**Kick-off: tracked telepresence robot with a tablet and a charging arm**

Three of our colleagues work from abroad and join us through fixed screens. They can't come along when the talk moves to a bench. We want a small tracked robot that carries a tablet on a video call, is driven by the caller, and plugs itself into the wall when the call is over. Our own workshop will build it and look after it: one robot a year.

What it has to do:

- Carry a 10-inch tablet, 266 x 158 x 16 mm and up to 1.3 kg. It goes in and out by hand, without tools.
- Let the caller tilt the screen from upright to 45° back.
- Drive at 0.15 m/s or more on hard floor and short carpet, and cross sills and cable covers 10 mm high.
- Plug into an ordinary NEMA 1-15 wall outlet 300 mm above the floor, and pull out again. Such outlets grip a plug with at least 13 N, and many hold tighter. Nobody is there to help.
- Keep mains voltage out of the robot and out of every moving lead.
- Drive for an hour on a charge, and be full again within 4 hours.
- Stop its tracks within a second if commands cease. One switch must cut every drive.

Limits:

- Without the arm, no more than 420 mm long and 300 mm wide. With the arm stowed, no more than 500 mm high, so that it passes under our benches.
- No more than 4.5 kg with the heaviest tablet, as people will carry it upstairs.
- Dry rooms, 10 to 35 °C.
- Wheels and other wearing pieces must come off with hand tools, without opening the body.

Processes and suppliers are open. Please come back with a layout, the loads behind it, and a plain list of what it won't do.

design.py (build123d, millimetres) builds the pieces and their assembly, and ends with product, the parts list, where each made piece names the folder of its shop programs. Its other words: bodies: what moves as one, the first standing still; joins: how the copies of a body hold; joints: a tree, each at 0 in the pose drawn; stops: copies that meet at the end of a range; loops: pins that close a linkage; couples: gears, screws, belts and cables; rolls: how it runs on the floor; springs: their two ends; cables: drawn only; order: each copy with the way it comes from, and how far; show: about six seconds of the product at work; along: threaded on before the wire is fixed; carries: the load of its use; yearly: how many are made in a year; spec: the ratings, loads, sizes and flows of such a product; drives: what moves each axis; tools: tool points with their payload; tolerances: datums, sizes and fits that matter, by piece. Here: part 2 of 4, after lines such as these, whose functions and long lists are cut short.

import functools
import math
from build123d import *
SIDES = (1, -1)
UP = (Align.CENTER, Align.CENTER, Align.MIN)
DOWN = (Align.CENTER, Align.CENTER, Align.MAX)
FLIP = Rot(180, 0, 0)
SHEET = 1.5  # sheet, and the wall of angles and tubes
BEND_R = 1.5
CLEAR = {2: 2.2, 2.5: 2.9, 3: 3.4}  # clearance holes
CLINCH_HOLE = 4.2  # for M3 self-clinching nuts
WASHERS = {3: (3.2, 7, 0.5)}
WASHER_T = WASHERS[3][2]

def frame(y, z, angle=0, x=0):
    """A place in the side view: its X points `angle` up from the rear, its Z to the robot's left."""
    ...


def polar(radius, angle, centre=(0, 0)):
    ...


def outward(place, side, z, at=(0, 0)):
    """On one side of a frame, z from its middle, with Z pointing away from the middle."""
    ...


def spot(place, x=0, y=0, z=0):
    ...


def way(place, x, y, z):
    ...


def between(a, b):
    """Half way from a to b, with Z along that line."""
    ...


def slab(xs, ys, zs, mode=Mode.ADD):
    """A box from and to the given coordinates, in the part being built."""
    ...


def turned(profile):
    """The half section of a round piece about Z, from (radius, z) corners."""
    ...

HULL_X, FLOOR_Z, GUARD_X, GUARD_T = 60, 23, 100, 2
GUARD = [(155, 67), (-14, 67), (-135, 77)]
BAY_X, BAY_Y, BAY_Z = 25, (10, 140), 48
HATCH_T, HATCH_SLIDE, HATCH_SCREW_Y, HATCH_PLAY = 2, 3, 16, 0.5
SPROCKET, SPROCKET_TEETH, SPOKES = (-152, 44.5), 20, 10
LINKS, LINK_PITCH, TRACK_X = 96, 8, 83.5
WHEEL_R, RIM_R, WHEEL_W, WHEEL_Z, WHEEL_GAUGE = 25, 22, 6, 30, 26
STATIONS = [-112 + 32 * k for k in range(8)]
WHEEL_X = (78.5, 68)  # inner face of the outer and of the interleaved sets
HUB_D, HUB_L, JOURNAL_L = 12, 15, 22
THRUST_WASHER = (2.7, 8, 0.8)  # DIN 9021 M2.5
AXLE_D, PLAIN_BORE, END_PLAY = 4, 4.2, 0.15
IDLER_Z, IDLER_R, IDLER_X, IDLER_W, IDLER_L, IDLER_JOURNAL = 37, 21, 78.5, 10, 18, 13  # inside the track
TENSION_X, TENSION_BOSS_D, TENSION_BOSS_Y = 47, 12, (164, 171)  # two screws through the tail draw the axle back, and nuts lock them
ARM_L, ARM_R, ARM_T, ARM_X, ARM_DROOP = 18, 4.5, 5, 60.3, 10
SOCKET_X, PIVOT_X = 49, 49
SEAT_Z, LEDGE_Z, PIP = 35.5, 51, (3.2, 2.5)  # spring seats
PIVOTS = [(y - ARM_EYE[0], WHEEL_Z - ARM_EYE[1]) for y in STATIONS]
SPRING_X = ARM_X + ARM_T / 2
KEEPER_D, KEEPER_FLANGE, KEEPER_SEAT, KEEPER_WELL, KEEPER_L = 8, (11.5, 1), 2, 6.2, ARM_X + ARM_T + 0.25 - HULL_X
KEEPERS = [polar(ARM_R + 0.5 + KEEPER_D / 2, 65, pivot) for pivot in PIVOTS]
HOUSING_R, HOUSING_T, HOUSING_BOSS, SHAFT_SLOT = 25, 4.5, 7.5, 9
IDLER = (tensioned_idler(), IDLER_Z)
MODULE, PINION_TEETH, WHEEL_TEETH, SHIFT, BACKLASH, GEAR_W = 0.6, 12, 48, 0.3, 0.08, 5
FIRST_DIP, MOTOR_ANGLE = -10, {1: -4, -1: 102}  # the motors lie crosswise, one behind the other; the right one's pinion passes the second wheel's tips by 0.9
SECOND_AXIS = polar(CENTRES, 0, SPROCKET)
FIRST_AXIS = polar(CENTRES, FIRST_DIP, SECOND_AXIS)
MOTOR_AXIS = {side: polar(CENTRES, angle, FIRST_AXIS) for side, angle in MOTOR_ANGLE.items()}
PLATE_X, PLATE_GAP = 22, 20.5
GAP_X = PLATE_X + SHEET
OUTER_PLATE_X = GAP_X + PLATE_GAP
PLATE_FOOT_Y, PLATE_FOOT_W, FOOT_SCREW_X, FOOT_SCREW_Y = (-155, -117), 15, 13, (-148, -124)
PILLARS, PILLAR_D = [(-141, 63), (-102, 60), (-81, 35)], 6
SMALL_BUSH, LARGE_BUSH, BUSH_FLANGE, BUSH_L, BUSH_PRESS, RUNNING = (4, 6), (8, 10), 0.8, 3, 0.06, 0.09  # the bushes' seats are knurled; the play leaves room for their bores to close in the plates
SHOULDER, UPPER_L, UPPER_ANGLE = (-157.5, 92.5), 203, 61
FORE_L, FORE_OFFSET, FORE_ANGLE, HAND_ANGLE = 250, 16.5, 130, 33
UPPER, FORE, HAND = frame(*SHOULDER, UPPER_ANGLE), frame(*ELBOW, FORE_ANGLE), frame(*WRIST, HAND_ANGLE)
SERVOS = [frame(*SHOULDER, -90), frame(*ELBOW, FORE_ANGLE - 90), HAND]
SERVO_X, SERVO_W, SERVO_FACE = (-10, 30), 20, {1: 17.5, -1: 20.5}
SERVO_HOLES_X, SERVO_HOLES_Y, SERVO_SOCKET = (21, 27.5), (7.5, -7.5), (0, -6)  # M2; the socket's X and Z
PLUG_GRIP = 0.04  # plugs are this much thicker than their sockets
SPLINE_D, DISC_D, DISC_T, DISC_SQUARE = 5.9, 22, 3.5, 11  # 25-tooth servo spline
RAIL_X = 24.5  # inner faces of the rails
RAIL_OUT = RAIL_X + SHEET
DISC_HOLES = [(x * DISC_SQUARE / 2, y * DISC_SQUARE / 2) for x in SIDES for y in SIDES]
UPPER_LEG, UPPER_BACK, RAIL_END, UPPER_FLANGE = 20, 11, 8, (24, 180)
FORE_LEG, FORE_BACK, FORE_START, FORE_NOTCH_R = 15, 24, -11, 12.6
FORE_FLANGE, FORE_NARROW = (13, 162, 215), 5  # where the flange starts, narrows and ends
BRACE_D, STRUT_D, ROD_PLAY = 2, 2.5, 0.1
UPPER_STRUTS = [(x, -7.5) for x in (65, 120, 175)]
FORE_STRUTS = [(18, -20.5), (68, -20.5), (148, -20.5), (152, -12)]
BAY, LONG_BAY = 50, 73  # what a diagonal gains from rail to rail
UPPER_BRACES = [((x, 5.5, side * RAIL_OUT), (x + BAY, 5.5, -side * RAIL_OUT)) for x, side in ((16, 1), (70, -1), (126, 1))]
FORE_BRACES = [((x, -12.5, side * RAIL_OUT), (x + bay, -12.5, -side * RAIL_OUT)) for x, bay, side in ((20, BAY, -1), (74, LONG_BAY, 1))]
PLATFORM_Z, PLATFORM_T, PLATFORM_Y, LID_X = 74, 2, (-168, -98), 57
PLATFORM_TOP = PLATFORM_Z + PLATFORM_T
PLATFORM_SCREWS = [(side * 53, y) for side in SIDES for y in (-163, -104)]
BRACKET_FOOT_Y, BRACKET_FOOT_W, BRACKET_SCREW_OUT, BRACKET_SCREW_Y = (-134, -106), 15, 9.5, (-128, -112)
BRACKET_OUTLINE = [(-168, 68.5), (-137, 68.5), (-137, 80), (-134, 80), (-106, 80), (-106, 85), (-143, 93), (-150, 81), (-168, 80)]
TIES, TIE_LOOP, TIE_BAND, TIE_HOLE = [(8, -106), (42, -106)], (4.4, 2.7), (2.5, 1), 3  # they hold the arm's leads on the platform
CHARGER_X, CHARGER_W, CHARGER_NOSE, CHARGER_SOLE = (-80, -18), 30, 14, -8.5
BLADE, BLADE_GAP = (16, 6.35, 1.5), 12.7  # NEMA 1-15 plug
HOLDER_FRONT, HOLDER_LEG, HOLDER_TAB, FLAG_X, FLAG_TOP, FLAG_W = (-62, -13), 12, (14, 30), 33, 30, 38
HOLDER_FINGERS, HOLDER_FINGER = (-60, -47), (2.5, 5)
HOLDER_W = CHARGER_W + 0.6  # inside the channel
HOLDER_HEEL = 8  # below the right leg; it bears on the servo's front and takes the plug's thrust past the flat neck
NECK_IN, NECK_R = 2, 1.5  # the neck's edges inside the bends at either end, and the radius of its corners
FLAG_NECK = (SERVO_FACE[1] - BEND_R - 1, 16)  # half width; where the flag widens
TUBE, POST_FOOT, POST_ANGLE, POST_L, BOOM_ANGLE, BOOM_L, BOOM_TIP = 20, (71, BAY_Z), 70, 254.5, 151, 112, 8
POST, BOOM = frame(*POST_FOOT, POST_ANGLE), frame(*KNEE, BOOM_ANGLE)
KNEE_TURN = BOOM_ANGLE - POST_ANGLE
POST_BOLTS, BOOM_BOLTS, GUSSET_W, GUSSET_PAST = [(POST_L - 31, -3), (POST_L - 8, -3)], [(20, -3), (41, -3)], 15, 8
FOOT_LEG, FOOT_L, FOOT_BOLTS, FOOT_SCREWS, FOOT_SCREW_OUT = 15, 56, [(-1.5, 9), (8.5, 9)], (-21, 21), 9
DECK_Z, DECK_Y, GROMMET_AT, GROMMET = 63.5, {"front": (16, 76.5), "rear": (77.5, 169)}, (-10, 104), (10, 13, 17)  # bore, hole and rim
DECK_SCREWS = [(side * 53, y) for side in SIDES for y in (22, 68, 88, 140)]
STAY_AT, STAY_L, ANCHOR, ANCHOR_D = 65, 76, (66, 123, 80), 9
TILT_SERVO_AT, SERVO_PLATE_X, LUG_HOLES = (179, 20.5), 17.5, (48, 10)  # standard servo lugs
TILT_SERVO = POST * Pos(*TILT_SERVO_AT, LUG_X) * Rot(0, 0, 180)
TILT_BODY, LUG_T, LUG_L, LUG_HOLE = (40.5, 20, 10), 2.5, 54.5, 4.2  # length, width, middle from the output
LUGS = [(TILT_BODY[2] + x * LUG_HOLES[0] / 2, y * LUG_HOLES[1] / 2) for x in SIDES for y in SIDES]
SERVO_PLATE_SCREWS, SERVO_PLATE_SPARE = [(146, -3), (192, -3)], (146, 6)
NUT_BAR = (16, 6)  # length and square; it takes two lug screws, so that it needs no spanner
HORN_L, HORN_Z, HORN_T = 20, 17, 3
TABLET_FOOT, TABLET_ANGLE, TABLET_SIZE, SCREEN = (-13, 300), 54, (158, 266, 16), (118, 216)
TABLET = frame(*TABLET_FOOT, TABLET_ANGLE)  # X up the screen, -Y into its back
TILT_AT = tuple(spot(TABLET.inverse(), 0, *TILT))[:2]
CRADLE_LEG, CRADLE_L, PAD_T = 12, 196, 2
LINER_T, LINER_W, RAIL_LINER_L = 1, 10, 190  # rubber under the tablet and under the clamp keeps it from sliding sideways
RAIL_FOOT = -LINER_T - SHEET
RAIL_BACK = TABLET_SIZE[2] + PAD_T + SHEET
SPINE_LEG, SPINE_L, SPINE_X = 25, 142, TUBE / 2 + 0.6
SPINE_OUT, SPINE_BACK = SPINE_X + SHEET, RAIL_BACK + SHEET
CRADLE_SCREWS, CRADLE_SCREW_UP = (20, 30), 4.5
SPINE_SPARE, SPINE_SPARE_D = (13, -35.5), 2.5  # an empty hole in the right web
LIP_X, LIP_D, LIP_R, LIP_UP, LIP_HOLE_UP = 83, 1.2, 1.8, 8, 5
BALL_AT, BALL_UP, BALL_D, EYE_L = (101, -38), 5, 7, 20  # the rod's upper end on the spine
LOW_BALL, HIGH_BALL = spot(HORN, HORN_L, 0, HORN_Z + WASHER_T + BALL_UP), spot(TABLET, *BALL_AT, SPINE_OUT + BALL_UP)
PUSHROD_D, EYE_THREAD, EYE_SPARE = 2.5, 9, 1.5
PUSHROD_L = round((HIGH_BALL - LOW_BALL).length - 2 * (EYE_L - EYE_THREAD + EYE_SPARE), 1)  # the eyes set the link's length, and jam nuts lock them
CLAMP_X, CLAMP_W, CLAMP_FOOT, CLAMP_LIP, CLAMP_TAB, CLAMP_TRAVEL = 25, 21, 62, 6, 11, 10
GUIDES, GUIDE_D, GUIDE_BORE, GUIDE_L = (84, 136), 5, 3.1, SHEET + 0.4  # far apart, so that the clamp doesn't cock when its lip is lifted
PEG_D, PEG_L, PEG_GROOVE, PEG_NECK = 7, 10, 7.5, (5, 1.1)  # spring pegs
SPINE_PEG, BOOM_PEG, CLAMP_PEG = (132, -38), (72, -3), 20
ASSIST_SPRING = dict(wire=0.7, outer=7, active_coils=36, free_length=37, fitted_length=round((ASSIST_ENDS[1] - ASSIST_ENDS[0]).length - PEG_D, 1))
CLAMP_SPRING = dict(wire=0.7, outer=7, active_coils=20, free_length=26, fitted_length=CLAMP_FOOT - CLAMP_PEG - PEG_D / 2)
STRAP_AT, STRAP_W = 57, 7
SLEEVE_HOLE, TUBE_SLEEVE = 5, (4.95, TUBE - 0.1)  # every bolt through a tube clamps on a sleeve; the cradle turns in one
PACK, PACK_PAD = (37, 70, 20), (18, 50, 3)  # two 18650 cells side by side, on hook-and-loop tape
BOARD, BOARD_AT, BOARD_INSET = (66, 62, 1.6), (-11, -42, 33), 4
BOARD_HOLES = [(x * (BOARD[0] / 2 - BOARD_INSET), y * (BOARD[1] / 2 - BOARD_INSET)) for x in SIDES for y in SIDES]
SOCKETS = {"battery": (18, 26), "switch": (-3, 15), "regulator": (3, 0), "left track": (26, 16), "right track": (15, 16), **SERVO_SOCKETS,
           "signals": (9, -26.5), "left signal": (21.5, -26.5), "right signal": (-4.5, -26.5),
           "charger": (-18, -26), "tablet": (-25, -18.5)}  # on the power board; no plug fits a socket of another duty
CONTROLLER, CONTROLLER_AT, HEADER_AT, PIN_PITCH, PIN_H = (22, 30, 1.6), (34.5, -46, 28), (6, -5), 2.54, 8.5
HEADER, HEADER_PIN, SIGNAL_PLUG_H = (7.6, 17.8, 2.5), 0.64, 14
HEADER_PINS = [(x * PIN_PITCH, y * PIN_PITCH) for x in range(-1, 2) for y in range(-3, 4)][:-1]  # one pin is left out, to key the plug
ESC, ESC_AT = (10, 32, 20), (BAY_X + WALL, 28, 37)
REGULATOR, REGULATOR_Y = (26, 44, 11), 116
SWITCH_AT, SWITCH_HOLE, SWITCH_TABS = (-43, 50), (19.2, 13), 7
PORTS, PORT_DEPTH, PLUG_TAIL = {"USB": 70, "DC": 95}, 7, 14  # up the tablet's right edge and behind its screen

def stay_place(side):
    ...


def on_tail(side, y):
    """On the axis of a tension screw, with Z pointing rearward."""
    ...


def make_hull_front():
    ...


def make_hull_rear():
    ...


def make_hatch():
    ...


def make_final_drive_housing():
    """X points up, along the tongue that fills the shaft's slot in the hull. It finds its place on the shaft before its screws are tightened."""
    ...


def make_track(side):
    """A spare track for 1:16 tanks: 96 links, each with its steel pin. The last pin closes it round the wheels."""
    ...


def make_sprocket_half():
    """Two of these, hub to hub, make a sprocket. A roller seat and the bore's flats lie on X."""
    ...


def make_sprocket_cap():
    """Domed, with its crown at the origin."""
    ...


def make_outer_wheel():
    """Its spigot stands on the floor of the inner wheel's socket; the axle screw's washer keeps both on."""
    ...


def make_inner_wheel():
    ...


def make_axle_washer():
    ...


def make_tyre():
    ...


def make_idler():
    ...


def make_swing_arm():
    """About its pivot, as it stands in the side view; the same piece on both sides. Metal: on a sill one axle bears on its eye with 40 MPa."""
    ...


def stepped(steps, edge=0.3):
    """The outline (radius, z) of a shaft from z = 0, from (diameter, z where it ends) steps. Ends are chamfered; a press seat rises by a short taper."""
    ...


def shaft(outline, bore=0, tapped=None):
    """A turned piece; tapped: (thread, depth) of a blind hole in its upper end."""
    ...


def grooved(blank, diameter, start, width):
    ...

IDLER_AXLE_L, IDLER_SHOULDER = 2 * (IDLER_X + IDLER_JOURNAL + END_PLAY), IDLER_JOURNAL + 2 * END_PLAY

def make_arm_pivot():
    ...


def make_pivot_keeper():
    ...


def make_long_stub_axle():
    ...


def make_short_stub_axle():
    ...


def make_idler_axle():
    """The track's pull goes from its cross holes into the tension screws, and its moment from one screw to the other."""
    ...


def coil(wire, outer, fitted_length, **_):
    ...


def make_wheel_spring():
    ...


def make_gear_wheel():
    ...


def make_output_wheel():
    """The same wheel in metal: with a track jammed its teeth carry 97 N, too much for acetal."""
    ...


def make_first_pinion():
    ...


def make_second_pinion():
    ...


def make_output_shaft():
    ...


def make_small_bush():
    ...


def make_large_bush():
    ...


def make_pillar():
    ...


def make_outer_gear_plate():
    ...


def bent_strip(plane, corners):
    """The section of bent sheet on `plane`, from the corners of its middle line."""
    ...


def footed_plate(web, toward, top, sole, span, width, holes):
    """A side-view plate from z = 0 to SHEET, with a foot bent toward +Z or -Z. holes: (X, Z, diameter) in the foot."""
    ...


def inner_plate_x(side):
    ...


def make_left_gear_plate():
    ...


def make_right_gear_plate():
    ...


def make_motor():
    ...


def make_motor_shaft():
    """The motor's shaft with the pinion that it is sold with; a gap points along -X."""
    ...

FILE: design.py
# ================================================================ arm
def make_arm_servo():
    """A double-sided robot servo: Z is its shaft, X runs toward its motor."""
    with BuildPart() as case:
        slab(SERVO_X, (-SERVO_W / 2, SERVO_W / 2), (-SERVO_FACE[-1], SERVO_FACE[1]))
        fillet(case.edges(), BEND_R)
        with BuildSketch(Plane.XY.offset(8), Plane.XY.offset(-12)):  # seams of the three-part case
            with Locations((sum(SERVO_X) / 2, 0)):
                Rectangle(50, 30)
                RectangleRounded(SERVO_X[1] - SERVO_X[0] - 0.6, SERVO_W - 0.6, 1.2, mode=Mode.SUBTRACT)
        extrude(amount=0.4, mode=Mode.SUBTRACT)
        with Locations((0, 0, SERVO_FACE[1])):
            Cylinder(8.5, SERVO_FACE[-1] - SERVO_FACE[1], align=UP)
        Cylinder(SPLINE_D / 2 + 0.04, 2 * RAIL_X, mode=Mode.SUBTRACT)
        with Locations([(SERVO_SOCKET[0], side * SERVO_W / 2, SERVO_SOCKET[1]) for side in SIDES]):
            Box(9, 7, 4, mode=Mode.SUBTRACT)
        with Locations((SERVO_X[0], 0, -16)):
            Box(2, 8, 3, mode=Mode.SUBTRACT)
        with Locations([outward(Pos(), side, SERVO_FACE[side], (x, y)) for side in SIDES for x in SERVO_HOLES_X for y in SERVO_HOLES_Y]):
            Cylinder(1, 6, align=DOWN, mode=Mode.SUBTRACT)
    return case.part


def make_arm_servo_shaft():
    with BuildPart() as piece:
        Cylinder(SPLINE_D / 2, 2 * (RAIL_X - 1.1))
        chamfer(piece.edges().filter_by(GeomType.CIRCLE), 0.3)
        with Locations([outward(Pos(), side, RAIL_X) for side in SIDES]):
            Cylinder(1.5, 9, align=DOWN, mode=Mode.SUBTRACT)
    return piece.part


def make_servo_disc():
    with BuildPart() as disc:
        Cylinder(DISC_D / 2, DISC_T, align=DOWN)
        fillet(disc.edges().group_by(Axis.Z)[0], 1.5)
        Cylinder(CLEAR[3] / 2, DISC_T, align=DOWN, mode=Mode.SUBTRACT)
        with Locations((0, 0, -1.1)):
            Cylinder(SPLINE_D / 2 - 0.01, DISC_T, align=DOWN, mode=Mode.SUBTRACT)
        with Locations(DISC_HOLES):
            Cylinder(1, DISC_T, align=DOWN, mode=Mode.SUBTRACT)
    return disc.part


def make_servo_plug():
    with BuildPart() as plug:
        Box(9, 4 + PLUG_GRIP, 3.5, align=DOWN)
        Box(10, 5.5, 3.5, align=UP)
        fillet(plug.edges().group_by(Axis.Z)[-1], 0.8)
    return plug.part


def angle_bar(leg, start, end):
    """Stock angle along X: its corner is the axis, its web lies on z = 0 and its flange on y = 0."""
    with BuildPart() as bar:
        slab((start, end), (0, leg), (0, SHEET))
        slab((start, end), (0, SHEET), (0, leg))
    return bar.part


def brace_holes(braces, back, side):
    """Where the diagonals pass the web of a rail, and their ways, as on a right-hand rail."""
    ends = [(Vector(a), Vector(b)) if a[2] * side > 0 else (Vector(b), Vector(a)) for a, b in braces]
    return [(Vector(a.X, a.Y + back, 0), Vector(b.X - a.X, 0, 2 * RAIL_OUT).normalized()) for a, b in ends]


def disc_holes(x, y):
    return [((x, y), CLEAR[3])] + [((x + dx, y + dy), CLEAR[2]) for dx, dy in DISC_HOLES]


UPPER_RAIL_HOLES = disc_holes(0, UPPER_BACK) + disc_holes(UPPER_L, UPPER_BACK) + [((x, y + UPPER_BACK), STRUT_D + ROD_PLAY) for x, y in UPPER_STRUTS]
FORE_RAIL_HOLES = (disc_holes(FORE_L, FORE_BACK - FORE_OFFSET) + [((x, FORE_BACK - SERVO_HOLES_X[0]), CLEAR[2]) for x in SERVO_HOLES_Y]
                   + [((x, y + FORE_BACK), STRUT_D + ROD_PLAY) for x, y in FORE_STRUTS])


def drilled_rail(blank, holes, slanted, side):
    with BuildPart() as rail:
        add(blank)
        for at, diameter in holes:
            with Locations(at):
                Cylinder(diameter / 2, SHEET, align=UP, mode=Mode.SUBTRACT)
        with Locations([Location(Plane(at, z_dir=along)) for at, along in slanted]):
            Cylinder((BRACE_D + ROD_PLAY) / 2, 10, mode=Mode.SUBTRACT)
        if side > 0:
            mirror(about=Plane.YZ, mode=Mode.REPLACE)
    return rail.part


def upper_rail(side):
    end = UPPER_L + RAIL_END
    with BuildPart() as rail:
        add(angle_bar(UPPER_LEG, -RAIL_END, end))
        for span in ((-RAIL_END, UPPER_FLANGE[0]), (UPPER_FLANGE[1], end)):
            slab(span, (0, SHEET), (SHEET, UPPER_LEG), Mode.SUBTRACT)
        with BuildSketch():  # the rear corner is rounded to pass the forearm
            with Locations((UPPER_L, UPPER_BACK)):
                Rectangle(RAIL_END, UPPER_BACK, align=(Align.MIN, Align.MAX))
                Circle(UPPER_BACK, mode=Mode.SUBTRACT)
        extrude(amount=SHEET, dir=(0, 0, 1), mode=Mode.SUBTRACT)
    return drilled_rail(rail.part, UPPER_RAIL_HOLES, brace_holes(UPPER_BRACES, UPPER_BACK, side), side)


def fore_rail(side):
    end = FORE_L + RAIL_END
    with BuildPart() as rail:
        add(angle_bar(FORE_LEG, FORE_START, end))
        for span, left in (((FORE_START, FORE_FLANGE[0]), 0), (FORE_FLANGE[1:], FORE_NARROW), ((FORE_FLANGE[2], end), 0)):
            slab(span, (0, SHEET), (SHEET + left, FORE_LEG), Mode.SUBTRACT)
        with BuildSketch():  # the upper rail swings in this notch
            SlotCenterPoint((FORE_START, FORE_BACK), (0, FORE_BACK), 2 * FORE_NOTCH_R)
        extrude(amount=SHEET, mode=Mode.SUBTRACT)
    return drilled_rail(rail.part, FORE_RAIL_HOLES, brace_holes(FORE_BRACES, FORE_BACK, side), side)


def make_left_upper_rail():
    return upper_rail(1)


def make_right_upper_rail():
    return upper_rail(-1)


def make_left_fore_rail():
    return fore_rail(1)


def make_right_fore_rail():
    return fore_rail(-1)


def rail_place(link, back, side):
    return link * Pos(0, -back, side * RAIL_OUT) * Rot(0, 180 if side > 0 else 0, 0)


def rod(diameter, length):
    with BuildPart() as piece:
        Cylinder(diameter / 2, length)
    return piece.part


def brace_length(bay):
    return round(math.hypot(bay, 2 * RAIL_OUT)) + 1


# Spacers (outside, bore, length) keep the forearm's rails parallel and stand the servo plate off the post
SPACERS = {"long": (5, CLEAR[2], RAIL_X - SERVO_FACE[1]), "short": (5, CLEAR[2], RAIL_X - SERVO_FACE[-1]), "plate": (8, CLEAR[3], SERVO_PLATE_X - TUBE / 2)}


def spacer_outline(kind):
    outside, _, length = SPACERS[kind]
    return stepped([(outside, length)], 0.2)


def spacer(kind):
    return shaft(spacer_outline(kind), SPACERS[kind][1])


def make_long_spacer():
    return spacer("long")


def make_short_spacer():
    return spacer("short")


def make_plate_spacer():
    return spacer("plate")


BRACKET_SCREWS = [(side * (SERVO_FACE[side] + BRACKET_SCREW_OUT), y) for side in SIDES for y in BRACKET_SCREW_Y]


def platform_section(seats=True):
    with BuildSketch() as section:
        with Locations((0, sum(PLATFORM_Y) / 2)):
            RectangleRounded(2 * LID_X, PLATFORM_Y[1] - PLATFORM_Y[0], 2)
        with Locations(((SERVO_FACE[1] - SERVO_FACE[-1]) / 2, BRACKET_OUTLINE[1][0] + 1)):
            RectangleRounded(sum(SERVO_FACE.values()) + 2 * SHEET + 2, 2 * SERVO_W, 1, align=(Align.CENTER, Align.MAX), mode=Mode.SUBTRACT)
        with Locations(PLATFORM_SCREWS):
            Circle(CLEAR[3] / 2, mode=Mode.SUBTRACT)
        with Locations(TIES), GridLocations(TIE_LOOP[0] + TIE_BAND[1], 0, 2, 1):
            Circle(TIE_HOLE / 2, mode=Mode.SUBTRACT)
        if seats:
            with Locations(BRACKET_SCREWS):
                Circle(CLINCH_HOLE / 2, mode=Mode.SUBTRACT)
    return section.sketch


def make_platform():
    with BuildPart() as platform:
        extrude(platform_section(), amount=PLATFORM_T, dir=(0, 0, 1))
    return platform.part


def make_cable_tie():
    width, height, band = TIE_LOOP[0], PLATFORM_T + TIE_LOOP[1], TIE_BAND[1]
    with BuildPart() as tie:
        with BuildSketch(Plane.XZ):
            with Locations((0, height / 2)):
                RectangleRounded(width + 2 * band, height + 2 * band, band)
                Rectangle(width, height, mode=Mode.SUBTRACT)
        extrude(amount=TIE_BAND[0] / 2, both=True)
    return tie.part


def bracket_section():
    with BuildSketch() as section:
        Polygon(*BRACKET_OUTLINE, align=None)
        with Locations(SHOULDER):
            Circle(DISC_D / 2 + 1, mode=Mode.SUBTRACT)
        with Locations([(SHOULDER[0] + y, SHOULDER[1] - SERVO_HOLES_X[0]) for y in SERVO_HOLES_Y]):
            Circle(CLEAR[2] / 2, mode=Mode.SUBTRACT)
    return section.sketch


def bracket_x(side):
    return SERVO_FACE[1] if side > 0 else -SERVO_FACE[-1] - SHEET


def bracket_holes(side):
    return [(y, x - bracket_x(side), CLEAR[3]) for x, y in BRACKET_SCREWS if x * side > 0]


def shoulder_bracket(side):
    return footed_plate(bracket_section(), side, BRACKET_OUTLINE[3][1], PLATFORM_TOP, BRACKET_FOOT_Y, BRACKET_FOOT_W, bracket_holes(side))


def make_left_shoulder_bracket():
    return shoulder_bracket(1)


def make_right_shoulder_bracket():
    return shoulder_bracket(-1)


def holder_neck():
    """The flat between channel and tabs, reaching 1 into each. Its Y is the holder's Z."""
    front, rear, channel = HOLDER_FRONT[1], HOLDER_TAB[0], HOLDER_W / 2 - BEND_R
    with BuildSketch() as neck:
        for side in SIDES:
            tab = SERVO_FACE[side] - BEND_R
            corners = [(front, channel - NECK_IN), (rear, tab - NECK_IN)]
            edge = [(front - 1, 0), (front - 1, channel), (front, channel), *corners, (rear, tab), (rear + 1, tab), (rear + 1, 0)]
            Polygon(*[(x, side * y) for x, y in edge[::-side]], align=None)
            fillet([neck.vertices().sort_by_distance((x, side * y, 0))[0] for x, y in corners], NECK_R)
    return neck.sketch


def holder_heel(leg):
    """The heel's corners, below the leg's lower edge."""
    rear = HOLDER_FRONT[1]
    return [(rear - HOLDER_HEEL, leg), (rear, leg - HOLDER_HEEL), (SERVO_X[0], leg - HOLDER_HEEL), (SERVO_X[0], leg)]


def make_charger_holder():
    """In the wrist servo's frame: a channel over the charger, two tabs on the servo, and an upturned rear end."""
    top, half = SERVO_W / 2 + SHEET / 2, HOLDER_W / 2 + SHEET / 2
    left, right = SERVO_FACE[1] + SHEET / 2, -SERVO_FACE[-1] - SHEET / 2
    leg = SERVO_W / 2 + SHEET - HOLDER_LEG
    with BuildPart() as holder:
        extrude(bent_strip(Plane.YZ.offset(HOLDER_FRONT[0]), [(leg, half), (top, half), (top, -half), (leg, -half)]), amount=HOLDER_FRONT[1] - HOLDER_FRONT[0], dir=(1, 0, 0))
        with Locations([(x, leg - HOLDER_FINGER[1] / 2, side * half) for x in HOLDER_FINGERS for side in SIDES]):
            Box(*HOLDER_FINGER, SHEET)
        with BuildSketch(Plane.XY.offset(-half)):
            Polygon(*holder_heel(leg), align=None)
        extrude(amount=SHEET / 2, both=True)
        extrude(Plane.XZ.offset(-top) * holder_neck(), amount=SHEET / 2, both=True)
        extrude(bent_strip(Plane.YZ.offset(HOLDER_TAB[0]), [(-SERVO_W / 2, left), (top, left), (top, right), (-SERVO_W / 2, right)]), amount=HOLDER_TAB[1] - HOLDER_TAB[0], dir=(1, 0, 0))
        flag_x = FLAG_X + SHEET / 2
        extrude(bent_strip(Plane.XY, [(HOLDER_TAB[1], top), (flag_x, top), (flag_x, FLAG_NECK[1])]), amount=FLAG_NECK[0], both=True)
        slab((FLAG_X, FLAG_X + SHEET), (FLAG_NECK[1], FLAG_TOP), (-FLAG_W / 2, FLAG_W / 2))
        with Locations([(SERVO_HOLES_X[1], y) for y in SERVO_HOLES_Y]):
            Cylinder(CLEAR[2] / 2, 2 * RAIL_X, mode=Mode.SUBTRACT)
    return holder.part


def make_charger():
    """A sealed plug-in charger, in the wrist servo's frame."""
    front, rear = CHARGER_X
    with BuildPart() as charger:
        with BuildSketch():
            Polygon((rear, CHARGER_SOLE), (rear, SERVO_W / 2), (front + CHARGER_NOSE, SERVO_W / 2), (front, 4.5), (front, CHARGER_SOLE), align=None)
        extrude(amount=CHARGER_W / 2, both=True)
        fillet(charger.edges(), 3.5)
        with BuildSketch(Plane.XZ):  # the seam of its two shells
            Rectangle(200, 50)
            with Locations(((front + rear) / 2, 0)):
                RectangleRounded(rear - front - 0.8, CHARGER_W - 0.8, 3.1, mode=Mode.SUBTRACT)
        extrude(amount=0.4, mode=Mode.SUBTRACT)
        with Locations([(front, -1.5, side * BLADE_GAP / 2) for side in SIDES]):  # wells that the blades fold into
            Box(8, 11, 3.5, mode=Mode.SUBTRACT)
    return charger.part


def make_plug_blade():
    with BuildPart() as blade:
        with BuildSketch():
            with Locations((2 - BLADE[0] / 2, 0)):
                Rectangle(BLADE[0] + 4, BLADE[1])
            fillet(vertices().group_by(Axis.X)[0], 2)
            with Locations((4.2 - BLADE[0], 0)):
                Circle(1.6, mode=Mode.SUBTRACT)
        extrude(amount=BLADE[2] / 2, both=True)
    return blade.part


# ================================================================ tablet stand
def local(place, other, at):
    """A point of the frame `other`, seen in the frame `place`."""
    return tuple(spot(place.inverse() * other, *at))[:2]


POST_FOOT_HOLES = [local(POST, frame(*POST_FOOT), at) for at in FOOT_BOLTS]
POST_HOLES, BOOM_HOLES = POST_FOOT_HOLES + POST_BOLTS + SERVO_PLATE_SCREWS, BOOM_BOLTS + [BOOM_PEG, (BOOM_L, 0)]
POST_MITRES, BOOM_MITRES = (POST_ANGLE - 90, -KNEE_TURN / 2), (KNEE_TURN / 2, 0)


def mitred_tube(length, mitres):
    start, end = (TUBE / 2 * math.tan(math.radians(mitre)) for mitre in mitres)
    with BuildPart() as tube:
        with BuildSketch():
            Polygon((-start, -TUBE / 2), (length - end, -TUBE / 2), (length + end, TUBE / 2), (start, TUBE / 2), align=None)
        extrude(amount=TUBE / 2, both=True)
        Box(4 * length, TUBE - 2 * SHEET, TUBE - 2 * SHEET, mode=Mode.SUBTRACT)
    return tube.part


def stay_holes():
    return [(Vector(STAY_AT, 0, side * TUBE / 2), way(POST.inverse() * stay_place(side), 0, 0, -1)) for side in SIDES]


def make_post():
    with BuildPart() as post:
        add(mitred_tube(POST_L, POST_MITRES))
        with Locations(POST_HOLES):
            Cylinder(SLEEVE_HOLE / 2, TUBE, mode=Mode.SUBTRACT)
        with Locations([Location(Plane(at, z_dir=along)) for at, along in stay_holes()]):
            Cylinder((BRACE_D + ROD_PLAY) / 2, 8, mode=Mode.SUBTRACT)
    return post.part


PIVOT_HOLE = 3.1


def make_boom():
    with BuildPart() as boom:
        add(mitred_tube(BOOM_L + BOOM_TIP, BOOM_MITRES))
        with Locations(BOOM_HOLES):
            Cylinder(SLEEVE_HOLE / 2, TUBE, mode=Mode.SUBTRACT)
    return boom.part


TUBE_SLEEVE_OUTLINE = stepped([TUBE_SLEEVE], 0.2)


def make_tube_sleeve():
    return shaft(TUBE_SLEEVE_OUTLINE, PIVOT_HOLE)


KNEE_BOLTS = POST_BOLTS + [local(POST, BOOM, at) for at in BOOM_BOLTS]


def gusset_section():
    """In the post's frame."""
    slope = math.tan(math.radians(KNEE_TURN / 2))
    back, front = -TUBE / 2, GUSSET_W - TUBE / 2
    low, high = POST_BOLTS[0][0] - GUSSET_PAST, BOOM_BOLTS[1][0] + GUSSET_PAST
    with BuildSketch() as section:
        Polygon((low, back), (POST_L - back * slope, back), local(POST, BOOM, (high, back)), local(POST, BOOM, (high, front)), (POST_L - front * slope, front), (low, front), align=None)
        fillet(section.vertices(), 1.5)
        with Locations(KNEE_BOLTS):
            Circle(CLEAR[3] / 2, mode=Mode.SUBTRACT)
    return section.sketch


def make_gusset():
    with BuildPart() as gusset:
        extrude(gusset_section(), amount=SHEET, dir=(0, 0, 1))
    return gusset.part


def post_foot(side):
    """Its web lies on the bay, its flange against the post."""
    with BuildPart() as foot:
        add(angle_bar(FOOT_LEG, -FOOT_L / 2, FOOT_L / 2))
        with Locations([(x, FOOT_SCREW_OUT) for x in FOOT_SCREWS]):
            Cylinder(CLEAR[3] / 2, SHEET, align=UP, mode=Mode.SUBTRACT)
        with Locations([Location((y, 0, z), (-90, 0, 0)) for y, z in FOOT_BOLTS]):
            Cylinder(CLEAR[3] / 2, SHEET, align=UP, mode=Mode.SUBTRACT)
        if side > 0:
            mirror(about=Plane.YZ, mode=Mode.REPLACE)
    return foot.part


def make_left_post_foot():
    return post_foot(1)


def make_right_post_foot():
    return post_foot(-1)


def deck_section(half):
    """The deck is parted at the post, so that each half comes off by itself."""
    post_y = POST_FOOT[0] + (DECK_Z + SHEET / 2 - BAY_Z) / math.tan(math.radians(POST_ANGLE))
    with BuildSketch() as section:
        with Locations((0, sum(DECK_Y[half]) / 2)):
            RectangleRounded(2 * LID_X, DECK_Y[half][1] - DECK_Y[half][0], 3)
        with Locations((0, post_y)):
            Rectangle(TUBE + 1.5, TUBE + 4, mode=Mode.SUBTRACT)
        with Locations(SWITCH_AT):
            Rectangle(*SWITCH_HOLE, mode=Mode.SUBTRACT)
        with Locations(GROMMET_AT):
            Circle(GROMMET[1] / 2, mode=Mode.SUBTRACT)
        with Locations(DECK_SCREWS):
            Circle(CLEAR[3] / 2, mode=Mode.SUBTRACT)
    return section.sketch


def deck(half):
    with BuildPart() as plate:
        extrude(deck_section(half), amount=SHEET, dir=(0, 0, 1))
    return plate.part


def make_front_deck():
    return deck("front")


def make_rear_deck():
    return deck("rear")


def make_grommet():
    bore, hole, rim = (diameter / 2 for diameter in GROMMET)
    with BuildPart() as grommet:
        revolve(turned([(bore, -1.5), (rim, -1.5), (rim, 0), (hole, 0), (hole, SHEET), (rim, SHEET), (rim, SHEET + 1.5), (bore, SHEET + 1.5)]), Axis.Z)
    return grommet.part


def anchor_place(side):
    """On the guard, with X toward the post as seen from above."""
    toward = way(stay_place(side), 0, 0, -1)
    return Location(Plane((side * ANCHOR[0], ANCHOR[1], GUARD[0][1]), (toward.X, toward.Y, 0), (0, 0, 1)))


def make_stay_anchor():
    height = ANCHOR[2] - GUARD[0][1]
    with BuildPart() as anchor:
        Cone(ANCHOR_D / 2 + 1, ANCHOR_D / 2 - 0.5, height + 2.5, align=UP)
        fillet(anchor.edges().group_by(Axis.Z)[-1], 1)
        Cylinder(2.5, GUARD_T, align=DOWN)
        along = way(anchor_place(1).inverse() * stay_place(1), 0, 0, -1)
        with BuildSketch(Plane((0, 0, height), along.cross(Vector(0, 1, 0)), along)):  # the stay is bedded in this slot
            SlotCenterPoint((5, 0), (0, 0), BRACE_D + 2 * ROD_PLAY)
        extrude(amount=10, both=True, mode=Mode.SUBTRACT)
    return anchor.part


SERVO_PLATE_HOLES = [*SERVO_PLATE_SCREWS, SERVO_PLATE_SPARE] + [local(POST, TILT_SERVO, at) for at in LUGS]


def servo_plate_section():
    """In the post's frame."""
    middle = local(POST, TILT_SERVO, (TILT_BODY[2], 0))
    with BuildSketch() as section:
        with Locations((middle[0], TILT_BODY[1] / 2)):
            RectangleRounded(60, TUBE + TILT_BODY[1], 1.5)
        with Locations((middle[0], middle[1] + 5)):
            Rectangle(TILT_BODY[0] + 0.8, TILT_BODY[1] + 10.8, mode=Mode.SUBTRACT)
        with Locations(SERVO_PLATE_HOLES):
            Circle(CLEAR[3] / 2, mode=Mode.SUBTRACT)
    return section.sketch


def make_servo_plate():
    with BuildPart() as plate:
        extrude(servo_plate_section(), amount=SHEET, dir=(0, 0, 1))
    return plate.part


def make_nut_bar():
    length, square = NUT_BAR
    with BuildPart() as bar:
        Box(length, square, square)
        with GridLocations(LUG_HOLES[1], 0, 2, 1):
            Cylinder(1.5, square, mode=Mode.SUBTRACT)
    return bar.part


def make_tilt_servo():
    """A standard servo, with the underside of its lugs on z = 0."""
    length, width, middle = TILT_BODY
    with BuildPart() as case:
        slab((middle - length / 2, middle + length / 2), (-width / 2, width / 2), (-27, 10))
        fillet(case.edges(), 1.2)
        with BuildSketch():
            with Locations((middle, 0)):
                RectangleRounded(LUG_L, width - 1.5, 2)
            with Locations(LUGS):
                Circle(LUG_HOLE / 2, mode=Mode.SUBTRACT)
        extrude(amount=LUG_T)
        with BuildSketch(Plane.XZ):  # a rib on each lug
            for side in SIDES:
                root, tip = (middle + side * reach / 2 for reach in (length, LUG_L))
                Polygon(*[(root, LUG_T), (tip, LUG_T), (root, LUG_T + 2.5)][::side], align=None)
        extrude(amount=0.8, both=True)
        with BuildSketch(Plane.XY.offset(10)):  # the raised cover over the gears
            Circle(9)
            SlotCenterPoint((5, 0), (10, 0), 10)
        extrude(amount=1)
        with Locations((0, 0, 10)):
            Cylinder(6.5, 2, align=UP)
            with Locations((middle + 12.5, 0)):  # label field
                Box(11, 16, 0.3, align=DOWN, mode=Mode.SUBTRACT)
        with BuildSketch(Plane.XY.offset(-3), Plane.XY.offset(-23)):
            with Locations((middle, 0)):
                Rectangle(60, 30)
                RectangleRounded(length - 0.6, width - 0.6, 0.9, mode=Mode.SUBTRACT)
        extrude(amount=0.4, mode=Mode.SUBTRACT)
        Cylinder(SPLINE_D / 2 + 0.04, 12, align=UP, mode=Mode.SUBTRACT)
    return case.part


def make_tilt_servo_shaft():
    return shaft(stepped([(SPLINE_D, HORN_Z - 1.5)]), tapped=(3, 8))


def make_servo_horn():
    with BuildPart() as horn:
        with BuildSketch():
            Circle(8)
            with Locations((HORN_L, 0)):
                Circle(4.5)
            Polygon(polar(8, -81), polar(4.5, -81, (HORN_L, 0)), polar(4.5, 81, (HORN_L, 0)), polar(8, 81), align=None)
        extrude(amount=-HORN_T)
        Cylinder(5, 4.7, align=DOWN)
        Cylinder(CLEAR[3] / 2, 5, align=DOWN, mode=Mode.SUBTRACT)
        with Locations((0, 0, -1.5)):
            Cylinder(SPLINE_D / 2 - 0.01, 5, align=DOWN, mode=Mode.SUBTRACT)
        with Locations((HORN_L, 0)):
            Cylinder(1.5, HORN_T, align=DOWN, mode=Mode.SUBTRACT)
    return horn.part


def make_link_ball():
    with BuildPart() as ball:
        Sphere(BALL_D / 2)
        Box(BALL_D, BALL_D, 5, mode=Mode.INTERSECT)
        Cylinder(2.3, BALL_UP, align=DOWN)
        Cylinder(1.55, 2 * BALL_UP, mode=Mode.SUBTRACT)
    return ball.part


def make_link_eye():
    with BuildPart() as eye:
        Cylinder(5, 3)
        with Locations(Location((4, 0, 0), (0, 90, 0))):
            Cone(1.4, 2.6, 6, align=UP)
        with Locations(Location((10, 0, 0), (0, 90, 0))):
            Cylinder(2.6, EYE_L - 10, align=UP)
        with Locations(Location((EYE_L, 0, 0), (0, 90, 0))):
            Cylinder(PUSHROD_D / 2, EYE_THREAD, align=DOWN, mode=Mode.SUBTRACT)
        Sphere(BALL_D / 2 + 0.03, mode=Mode.SUBTRACT)
    return eye.part


def eye_place(ball, other):
    along = (other - ball).normalized()
    return Location(Plane(ball, along, Vector(1, 0, 0) - along * along.X))


# The spines' webs straddle the boom; their flats lie behind the tablet. Holes: (up the tablet, from the corner, diameter)
def spine_web_holes(side):
    own = [(BALL_AT, CLEAR[3])] if side > 0 else [(SPINE_PEG, CLEAR[3]), (SPINE_SPARE, SPINE_SPARE_D)]
    return [(x, -y - RAIL_BACK, d) for (x, y), d in [(TILT_AT, PIVOT_HOLE), *own]]


def spine_flat_holes(side):
    rail = [(CRADLE_SCREW_UP, x - SPINE_X, CLEAR[3]) for x in CRADLE_SCREWS]
    return rail + [(up, CLAMP_X - SPINE_X, d) for up, d in zip((*GUIDES, CLAMP_PEG), (CLINCH_HOLE, CLINCH_HOLE, CLEAR[3])) if side > 0]


def spine(side):
    with BuildPart() as piece:
        add(angle_bar(SPINE_LEG, RAIL_FOOT, SPINE_L))
        for x, y, diameter in spine_web_holes(side):
            with Locations((x, y)):
                Cylinder(diameter / 2, SHEET, align=UP, mode=Mode.SUBTRACT)
        for x, z, diameter in spine_flat_holes(side):
            with Locations(Location((x, 0, z), (-90, 0, 0))):
                Cylinder(diameter / 2, SHEET, align=UP, mode=Mode.SUBTRACT)
        if side > 0:
            mirror(about=Plane.YZ, mode=Mode.REPLACE)
    return piece.part


def make_left_spine():
    return spine(1)


def make_right_spine():
    return spine(-1)


CRADLE_HOLES = [(side * x, up - RAIL_FOOT, d) for side in SIDES for x, up, d in
                [(x, CRADLE_SCREW_UP, CLEAR[3]) for x in CRADLE_SCREWS] + [(LIP_X, LIP_HOLE_UP, LIP_D + 0.1)]]


def make_cradle_rail():
    """Its web lies on the spines, its flange under the tablet."""
    with BuildPart() as rail:
        add(angle_bar(CRADLE_LEG, -CRADLE_L / 2, CRADLE_L / 2))
        for x, y, diameter in CRADLE_HOLES:
            with Locations((x, y)):
                Cylinder(diameter / 2, SHEET, align=UP, mode=Mode.SUBTRACT)
    return rail.part


LIP_PATH = [(LIP_UP, LIP_D / 2), (RAIL_FOOT - LIP_D / 2, LIP_D / 2), (RAIL_FOOT - LIP_D / 2, -RAIL_BACK - LIP_R), (LIP_HOLE_UP, -RAIL_BACK - LIP_R), (LIP_HOLE_UP, 2.8 - RAIL_BACK)]


def make_wire_lip():
    with BuildPart() as lip:
        with BuildLine() as path:
            FilletPolyline(*LIP_PATH, radius=LIP_R)
        with BuildSketch(Plane((*LIP_PATH[0], 0), z_dir=(1, 0, 0))):
            Circle(LIP_D / 2)
        sweep(path=path.line)
    return lip.part

CLAMP_BACK, CLAMP_ROOF = SPINE_BACK + 0.15 + SHEET / 2, TABLET_SIZE[0] + LINER_T + SHEET / 2
CLAMP_PATH = [(CLAMP_FOOT + SHEET / 2, -CLAMP_BACK - CLAMP_TAB), (CLAMP_FOOT + SHEET / 2, -CLAMP_BACK), (CLAMP_ROOF, -CLAMP_BACK),
              (CLAMP_ROOF, SHEET / 2 + 0.5), (TABLET_SIZE[0] - CLAMP_LIP, SHEET / 2 + 0.5)]
CLAMP_SLOTS, CLAMP_SLOT_W = [(up - CLAMP_TRAVEL + 0.25, up + 1.5) for up in GUIDES], GUIDE_D + 0.5
CLAMP_HOOK, CLAMP_HOOK_D = SPINE_BACK + PEG_GROOVE, 2  # behind the screen


def make_top_clamp():
    with BuildPart() as clamp:
        extrude(bent_strip(Plane.XY, CLAMP_PATH), amount=CLAMP_W / 2, both=True)
        with BuildSketch(Plane.XZ.offset(CLAMP_BACK)):
            for low, high in CLAMP_SLOTS:
                SlotCenterPoint(((low + high) / 2, 0), (high, 0), CLAMP_SLOT_W)
        extrude(amount=SHEET, both=True, mode=Mode.SUBTRACT)
        with Locations(Location((CLAMP_FOOT, -CLAMP_HOOK, 0), (0, 90, 0))):
            Cylinder(CLAMP_HOOK_D / 2, SHEET, align=UP, mode=Mode.SUBTRACT)
    return clamp.part


def liner(length):
    with BuildPart() as strip:
        Box(LINER_T, LINER_W, length, align=(Align.MIN, Align.MIN, Align.CENTER))
    return strip.part


GUIDE_OUTLINE = stepped([(GUIDE_D, GUIDE_L), (9, GUIDE_L + 1)], 0.2)
PEG_OUTLINE = stepped([(PEG_D, PEG_L)])


def make_clamp_guide():
    return shaft(GUIDE_OUTLINE, GUIDE_BORE)


def make_spring_peg():
    return grooved(shaft(PEG_OUTLINE, GUIDE_BORE), PEG_NECK[0], PEG_GROOVE - PEG_NECK[1] / 2, PEG_NECK[1])


def make_assist_spring():
    return coil(**ASSIST_SPRING)


def make_clamp_spring():
    return coil(**CLAMP_SPRING)


def make_tablet():
    """Z comes out of the screen, X runs up it from the lower edge."""
    height, width, thick = TABLET_SIZE
    with BuildPart() as tablet:
        with BuildSketch():
            with Locations((height / 2, 0)):
                RectangleRounded(height, width, 7)
        extrude(amount=-thick)
        fillet(tablet.edges().group_by(Axis.Z)[0], 4)
        fillet(tablet.edges().group_by(Axis.Z)[-1], 1.6)
        with Locations((height / 2, 0)):
            Box(SCREEN[0] + 2, SCREEN[1] + 2, 1, align=DOWN, mode=Mode.SUBTRACT)
        with BuildSketch():  # the seam between glass and frame
            with Locations((height / 2, 0)):
                RectangleRounded(height - 9, width - 10, 3)
                RectangleRounded(height - 10, width - 11, 2.5, mode=Mode.SUBTRACT)
        extrude(amount=-0.4, mode=Mode.SUBTRACT)
        with BuildSketch(Plane.XY.offset(-3)):  # the seam between frame and back shell
            with Locations((height / 2, 0)):
                Rectangle(height + 2, width + 2)
                RectangleRounded(height - 0.8, width - 0.8, 6.6, mode=Mode.SUBTRACT)
        extrude(amount=-0.4, mode=Mode.SUBTRACT)
        with Locations((height - 9, 0)):  # camera
            Cylinder(2, 0.6, align=DOWN, mode=Mode.SUBTRACT)
        with Locations((95, 15 - width / 2)):  # light sensor's window
            Cylinder(4, 0.4, align=DOWN, mode=Mode.SUBTRACT)
        with Locations((24, -width / 2, -PORT_DEPTH)):  # card slot
            Box(12, 6, 3, mode=Mode.SUBTRACT)
        with BuildSketch():  # home key
            with Locations((20, width / 2 - 13)):
                RectangleRounded(14, 12, 2)
        extrude(amount=-0.4, mode=Mode.SUBTRACT)
        with Locations((0, width / 2 - 22, -PORT_DEPTH)):  # docking socket
            Box(6, 20, 5, mode=Mode.SUBTRACT)
        with Locations([(up, width / 2, -PORT_DEPTH) for up in PORTS.values()]):
            Box(12, 16, 4.5, mode=Mode.SUBTRACT)
    return tablet.part


def make_screen():
    with BuildPart() as screen:
        Box(*SCREEN, 1, align=DOWN)
    return screen.part


def make_tablet_plug():
    """An angled plug: Y points out of its socket."""
    with BuildPart() as plug:
        slab((-7, 7), (0, 6), (-PLUG_TAIL, 3.5))
        fillet(plug.edges(), 1.2)
        slab((-6, 6), (-8, 0), (-2.25 - PLUG_GRIP / 2, 2.25 + PLUG_GRIP / 2))
    return plug.part


def make_strap():
    with BuildPart() as strap:
        with BuildSketch(Plane.YZ):
            RectangleRounded(TUBE + 1.6, TUBE + 1.6, 0.8)
            Rectangle(TUBE, TUBE, mode=Mode.SUBTRACT)
        extrude(amount=STRAP_W / 2, both=True)
    return strap.part


# ================================================================ electrics
def make_battery():
    with BuildPart() as pack:
        with BuildSketch(Plane.XZ):
            with Locations((0, PACK[2] / 2)):
                RectangleRounded(PACK[0], PACK[2], (PACK[0] - PACK_PAD[0]) / 2)
        extrude(amount=PACK[1] / 2, both=True)
        fillet(pack.edges().filter_by(Plane.XZ), 2.5)
    return pack.part


def make_battery_pad():
    with BuildPart() as pad:
        Box(*PACK_PAD, align=DOWN)
    return pad.part


def make_power_board():
    with BuildPart() as board:
        with BuildSketch():
            Rectangle(*BOARD[:2])
            with Locations(BOARD_HOLES):
                Circle(1.6, mode=Mode.SUBTRACT)
            with Locations(SOCKETS["switch"]), Locations((-6.2, -3.2), (6.2, -3.2)):  # the pegs of a Molex Mega-Fit socket
                Circle(1.5, mode=Mode.SUBTRACT)
        extrude(amount=BOARD[2])
    return board.part


def make_servo_controller():
    with BuildPart() as board:
        Box(*CONTROLLER, align=UP)
        with Locations((0, 0, CONTROLLER[2])):
            with Locations((0, 11)):  # mini USB socket
                Box(7.7, 9, 4, align=UP)
            with Locations((-5, -3)):
                Box(5, 7, 1.5, align=UP)
            with Locations(HEADER_AT):  # six servo headers; the rail's inlet beside them stays dead
                Box(*HEADER, align=UP)
                with Locations(HEADER_PINS):
                    Box(HEADER_PIN, HEADER_PIN, PIN_H, align=UP)
    return board.part


def make_signal_plug():
    with BuildPart() as plug:
        Box(*HEADER[:2], SIGNAL_PLUG_H, align=UP)
        with Locations(HEADER_PINS):
            Box(HEADER_PIN - PLUG_GRIP, HEADER_PIN - PLUG_GRIP, PIN_H, align=UP, mode=Mode.SUBTRACT)
    return plug.part


def make_speed_controller():
    with BuildPart() as esc:
        Box(*ESC, align=(Align.MIN, Align.CENTER, Align.CENTER))
        with Locations((ESC[0], 0)), GridLocations(0, 4, 1, 6):  # heat sink
            Box(4, 2, ESC[2], mode=Mode.SUBTRACT)
    return esc.part


def make_regulator():
    with BuildPart() as regulator:
        Box(*REGULATOR, align=DOWN)
        fillet(regulator.edges().filter_by(Axis.Y), 2)
    return regulator.part


def make_switch():
    with BuildPart() as switch:
        length, width = (size - 0.4 for size in SWITCH_HOLE)
        Box(length, width, 11, align=DOWN)
        with BuildSketch(Plane.XZ):  # spring wings that catch under the deck
            Polygon((length / 2, -SHEET), (length / 2, -7), (length / 2 + 0.7, -SHEET), align=None)
            mirror(about=Plane.YZ)
        extrude(amount=2, both=True)
        Box(21, 15, 2, align=UP)
        with BuildSketch(Plane.XZ):
            Polygon((-8.3, 2), (8.3, 2), (8.3, 5), (-8.3, 3), align=None)
        extrude(amount=5, both=True)
        with Locations((0, 0, -11)), GridLocations(SWITCH_TABS, 0, 2, 1):
            Box(0.8, 4.8, 6, align=DOWN)
    return switch.part


# ================================================================ standard parts
HEADS = {"ISO7045": {2: (4, 1.6), 2.5: (5, 2.1), 3: (5.6, 2.4)}, "ISO4762": {2: (3.8, 2), 3: (5.5, 3)}, "ISO7380": {3: (5.7, 1.65)}, "TAPPING": {2.9: (5.5, 2.4)}}
NUTS = {"ISO4032": {2.5: (5, 2, 2), 3: (5.5, 2.4, 2.4)}, "ISO10511": {3: (5.5, 2.4, 4)}}
# Machine screws that have no lock nut go in with thread locker
STANDARD = {
    "Keeper screw": "TAPPING 2.9x9.5", "Axle screw": "ISO7045 M2.5x6", "Tension screw": "ISO4762 M3x25", "Idler washer": "ISO7089 M3", "Idler nut": "ISO4032 M3",
    "Gear pin": "ISO2338 2.5x24", "Motor screw": "ISO7045 M2.5x4", "Pillar screw": "ISO7045 M3x6", "Gearbox screw": "ISO7380 M3x6", "Clinch nut": "CLINCH M3",
    "Housing screw": "TAPPING 2.9x13", "Washer": "ISO7089 M3", "Sprocket screw": "ISO4762 M3x8", "Hatch screw": "TAPPING 2.9x9.5",
    "Board screw": "TAPPING 2.9x9.5", "Platform screw": "TAPPING 2.9x9.5", "Deck screw": "TAPPING 2.9x9.5", "Bracket screw": "ISO7045 M3x6",
    "Servo screw": "ISO7045 M2x6", "Disc screw": "ISO4762 M2x5", "Centre screw": "ISO7045 M3x8", "Long rail screw": "ISO7045 M2x14",
    "Short rail screw": "ISO7045 M2x10", "Foot screw": "ISO7045 M3x10", "Tube bolt": "ISO7045 M3x30", "Long tube bolt": "ISO7045 M3x35",
    "Lock nut": "ISO10511 M3", "Lug screw": "ISO7045 M3x10", "Horn screw": "ISO7045 M3x6", "Low ball screw": "ISO7045 M3x12", "High ball screw": "ISO7045 M3x14",
    "Pivot washer": "NYLON M3", "Cradle screw": "ISO7380 M3x6", "Cradle nut": "ISO4032 M3", "Guide screw": "ISO7045 M3x6",
    "Peg screw": "ISO7045 M3x14", "Peg nut": "ISO4032 M3",
    "Rail pad": f"FOOT 6x{PAD_T}", "Spine pad": f"FOOT 10x{PAD_T + SHEET}", "Pushrod": f"ROD M{PUSHROD_D}x{PUSHROD_L}", "Jam nut": f"ISO4032 M{PUSHROD_D}",
}


@functools.cache
def standard(piece):
    """The standard part that a piece is, modelled simply from its designation."""
    kind, size = STANDARD[piece].split()
    d, length = (*map(float, size.lstrip("M").split("x")), 0)[:2]
    with BuildPart() as part:
        if kind in HEADS:
            across, high = HEADS[kind][d]
            Cylinder(across / 2, high, align=UP)
            fillet(part.edges().group_by(Axis.Z)[-1], high * (0.1 if kind == "ISO4762" else 0.55))
            with BuildSketch(Plane.XY.offset(high)):
                if kind in ("ISO4762", "ISO7380"):
                    RegularPolygon(0.37 * d, 6, major_radius=False)
                else:
                    Rectangle(0.9 * d, 0.2 * d)
                    Rectangle(0.2 * d, 0.9 * d)
            extrude(amount=-high / 2, mode=Mode.SUBTRACT)
            Cylinder(d / 2, length, align=DOWN)
            chamfer(part.edges().group_by(Axis.Z)[0], d * (0.38 if kind == "TAPPING" else 0.12))
        elif kind in NUTS:
            flats, hexagon, high = NUTS[kind][d]
            with BuildSketch():
                RegularPolygon(flats / 2, 6, major_radius=False)
            extrude(amount=hexagon)
            Cylinder(flats / 2 - 0.15, high, align=UP)
            Cylinder(d / 2, high, align=UP, mode=Mode.SUBTRACT)
        elif kind in ("ISO7089", "NYLON"):
            bore, outside, thick = WASHERS[d]
            Cylinder(outside / 2, thick, align=UP)
            Cylinder(bore / 2, thick, align=UP, mode=Mode.SUBTRACT)
        elif kind == "CLINCH":
            Cylinder(3.15, 1.5, align=UP)
            Cylinder(CLINCH_HOLE / 2, 0.9, align=DOWN)
            Cylinder(d / 2, 3, mode=Mode.SUBTRACT)

        else:
            Cylinder(d / 2, length, align=UP if kind == "ISO2338" else DOWN)
    return part.part


# ================================================================ places
SIDE_VIEW = frame(0, 0)
CORNERS = [(side, k) for side in SIDES for k in range(len(STATIONS))]  # the sixteen wheel stations, left first
SCREEN_FACE = TABLET * Rot(-90, 0, 0)  # Z out of the screen, Y to the robot's right
FOOT_SCREW_PLACES = [Pos(side * (TUBE / 2 + FOOT_SCREW_OUT), POST_FOOT[0] + y, BAY_Z) for side in SIDES for y in FOOT_SCREWS]
DISCS = [outward(place, side, RAIL_X) for place in (UPPER, UPPER * Pos(UPPER_L, 0), FORE * Pos(FORE_L, -FORE_OFFSET)) for side in SIDES]
TUBE_BOLTS = [POST * Pos(*at) for at in POST_FOOT_HOLES + KNEE_BOLTS]
PLATE_BOLTS, PEG_BOLT = [POST * Pos(*at) for at in SERVO_PLATE_SCREWS], BOOM * Pos(*BOOM_PEG)
GEARBOX_SCREWS = [(side * FOOT_SCREW_X, y) for side in SIDES for y in FOOT_SCREW_Y]
PLUGS = [place * Pos(SERVO_SOCKET[0], side * SERVO_W / 2, SERVO_SOCKET[1]) * Rot(-90 * side, 0, 0) for place, side in zip(SERVOS, (1, -1, -1))]


def axial(side, x, at, angle=0):
    """On an axis across the hull, x from the middle, with Z pointing outward."""
    return outward(frame(*at, angle), side, x)


def on_wheel(side, k, out=0):
    return axial(side, WHEEL_X[k % 2] + out, (STATIONS[k], WHEEL_Z))


def behind(up, x, depth):
    """On the back of the cradle, `depth` behind the screen, with Z pointing rearward."""
    return TABLET * Pos(up, -depth, x) * Rot(90, 0, 0)


def spring_place(a, b, length):
    return between(a, b) * Pos(0, 0, -length / 2)


AXLE_ENDS = [on_wheel(side, k, JOURNAL_L + END_PLAY) for side, k in CORNERS] + [axial(side, IDLER_AXLE_L / 2, IDLER) for side in SIDES]
SIGNAL_PLUG = Pos(*CONTROLLER_AT) * Pos(*HEADER_AT, CONTROLLER[2] + HEADER[2])
PEGS = [outward(TABLET, -1, SPINE_OUT, SPINE_PEG), behind(CLAMP_PEG, CLAMP_X, SPINE_BACK), outward(BOOM, -1, TUBE / 2, BOOM_PEG)]
EYES = [eye_place(LOW_BALL, HIGH_BALL), eye_place(HIGH_BALL, LOW_BALL)]
HALF_TOOTH = 180 / PINION_TEETH
CLAMP_SPRING_ENDS = spot(TABLET, CLAMP_PEG + PEG_D / 2, -CLAMP_HOOK, CLAMP_X), spot(TABLET, CLAMP_FOOT, -CLAMP_HOOK, CLAMP_X)

if __name__ == "__main__":
    housing, sprocket_half, sprocket_cap, axle_washer = make_final_drive_housing(), make_sprocket_half(), make_sprocket_cap(), make_axle_washer()
    inner_wheel, outer_wheel, tyre, idler = make_inner_wheel(), make_outer_wheel(), make_tyre(), make_idler()
    swing_arm, arm_pivot, pivot_keeper, wheel_spring, long_axle, short_axle = make_swing_arm(), make_arm_pivot(), make_pivot_keeper(), make_wheel_spring(), make_long_stub_axle(), make_short_stub_axle()
    output_wheel, tube_sleeve, cable_tie, nut_bar = make_output_wheel(), make_tube_sleeve(), make_cable_tie(), make_nut_bar()
    gear_wheel, first_pinion, second_pinion, output_shaft = make_gear_wheel(), make_first_pinion(), make_second_pinion(), make_output_shaft()
    outer_plate, small_bush, large_bush, pillar, motor, motor_shaft = make_outer_gear_plate(), make_small_bush(), make_large_bush(), make_pillar(), make_motor(), make_motor_shaft()
    arm_servo, servo_shaft, disc, servo_plug, blade = make_arm_servo(), make_arm_servo_shaft(), make_servo_disc(), make_servo_plug(), make_plug_blade()
    strut, brace, stay = rod(STRUT_D, 2 * RAIL_OUT), rod(BRACE_D, brace_length(BAY)), rod(BRACE_D, STAY_L)
    long_spacer, short_spacer, plate_spacer, gusset, anchor = make_long_spacer(), make_short_spacer(), make_plate_spacer(), make_gusset(), make_stay_anchor()
    ball, eye, lip, guide, peg, tablet_plug, esc = make_link_ball(), make_link_eye(), make_wire_lip(), make_clamp_guide(), make_spring_peg(), make_tablet_plug(), make_speed_controller()

    assembly = Compound(children=[
        Location() * make_hull_front(),  # Hull front-1
        Location() * make_hull_rear(),  # Hull rear-1
        Pos(0, 0, FLOOR_Z) * make_hatch(),  # Hatch-1
        Pos(0, HATCH_SCREW_Y, FLOOR_Z) * FLIP * standard("Hatch screw"),  # Hatch screw-1
        *[Pos(SPRING_X * s, STATIONS[k], SEAT_Z) * wheel_spring for s, k in CORNERS],  # Wheel spring
        *[frame(*PIVOTS[k], x=s * SPRING_X) * swing_arm for s, k in CORNERS],  # Swing arm
        *[axial(s, PIVOT_X, PIVOTS[k]) * arm_pivot for s, k in CORNERS],  # Arm pivot
        *[axial(s, HULL_X, KEEPERS[k]) * pivot_keeper for s, k in CORNERS],  # Pivot keeper
        *[axial(s, HULL_X + KEEPER_SEAT, KEEPERS[k]) * standard("Keeper screw") for s, k in CORNERS],  # Keeper screw
        *[axial(s, ARM_X, (STATIONS[k], WHEEL_Z)) * long_axle for s, k in CORNERS[::2]],  # Long stub axle
        *[axial(s, ARM_X, (STATIONS[k], WHEEL_Z)) * short_axle for s, k in CORNERS[1::2]],  # Short stub axle
        *[on_wheel(s, k) * inner_wheel for s, k in CORNERS],  # Inner wheel
        *[on_wheel(s, k, WHEEL_GAUGE) * outer_wheel for s, k in CORNERS],  # Outer wheel
        *[on_wheel(s, k, out) * tyre for out in (0, WHEEL_GAUGE) for s, k in CORNERS],  # Tyre
        frame(*IDLER, x=-IDLER_AXLE_L / 2) * make_idler_axle(),  # Idler axle-1
        *[on_tail(s, TENSION_BOSS_Y[1]) * standard("Idler washer") for s in SIDES],  # Idler washer
        *[on_tail(s, TENSION_BOSS_Y[1] + WASHER_T) * standard("Tension screw") for s in SIDES],  # Tension screw
        *[on_tail(s, TENSION_BOSS_Y[0]) * FLIP * standard("Idler nut") for s in SIDES],  # Idler nut
        *[axial(s, IDLER_X, IDLER) * idler for s in SIDES],  # Idler
        *[place * axle_washer for place in AXLE_ENDS],  # Axle washer
        *[place * Pos(0, 0, THRUST_WASHER[2]) * standard("Axle screw") for place in AXLE_ENDS],  # Axle screw
        Pos(TRACK_X, 0, 0) * make_track(1),  # Left track-1
        Pos(-TRACK_X, 0, 0) * make_track(-1),  # Right track-1
        frame(0, 0, x=inner_plate_x(1)) * make_left_gear_plate(),  # Left gear plate-1
        frame(0, 0, x=inner_plate_x(-1)) * make_right_gear_plate(),  # Right gear plate-1
        *[frame(0, 0, x=s * (OUTER_PLATE_X + SHEET / 2) - SHEET / 2) * outer_plate for s in SIDES],  # Outer gear plate
        *[axial(s, GAP_X, at) * pillar for s in SIDES for at in PILLARS],  # Pillar
        *[axial(s, PLATE_X, at) * FLIP * standard("Pillar screw") for s in SIDES for at in PILLARS],  # Pillar screw
        *[axial(s, OUTER_PLATE_X + SHEET, at) * standard("Pillar screw") for s in SIDES for at in PILLARS],  # Pillar screw
        *[axial(s, PLATE_X, at) * standard("Gear pin") for s in SIDES for at in (FIRST_AXIS, SECOND_AXIS)],  # Gear pin
        *[axial(s, GAP_X - BUSH_L, SPROCKET) * small_bush for s in SIDES],  # Small bush
        *[axial(s, OUTER_PLATE_X + BUSH_L, SPROCKET) * FLIP * large_bush for s in SIDES],  # Large bush
        *[axial(s, HULL_X + HOUSING_BOSS - BUSH_L, SPROCKET) * large_bush for s in SIDES],  # Large bush
        *[axial(s, PLATE_X, MOTOR_AXIS[s], MOTOR_ANGLE[s]) * motor for s in SIDES],  # Motor
        *[axial(s, PLATE_X, MOTOR_AXIS[s], MOTOR_ANGLE[s]) * motor_shaft for s in SIDES],  # Motor shaft
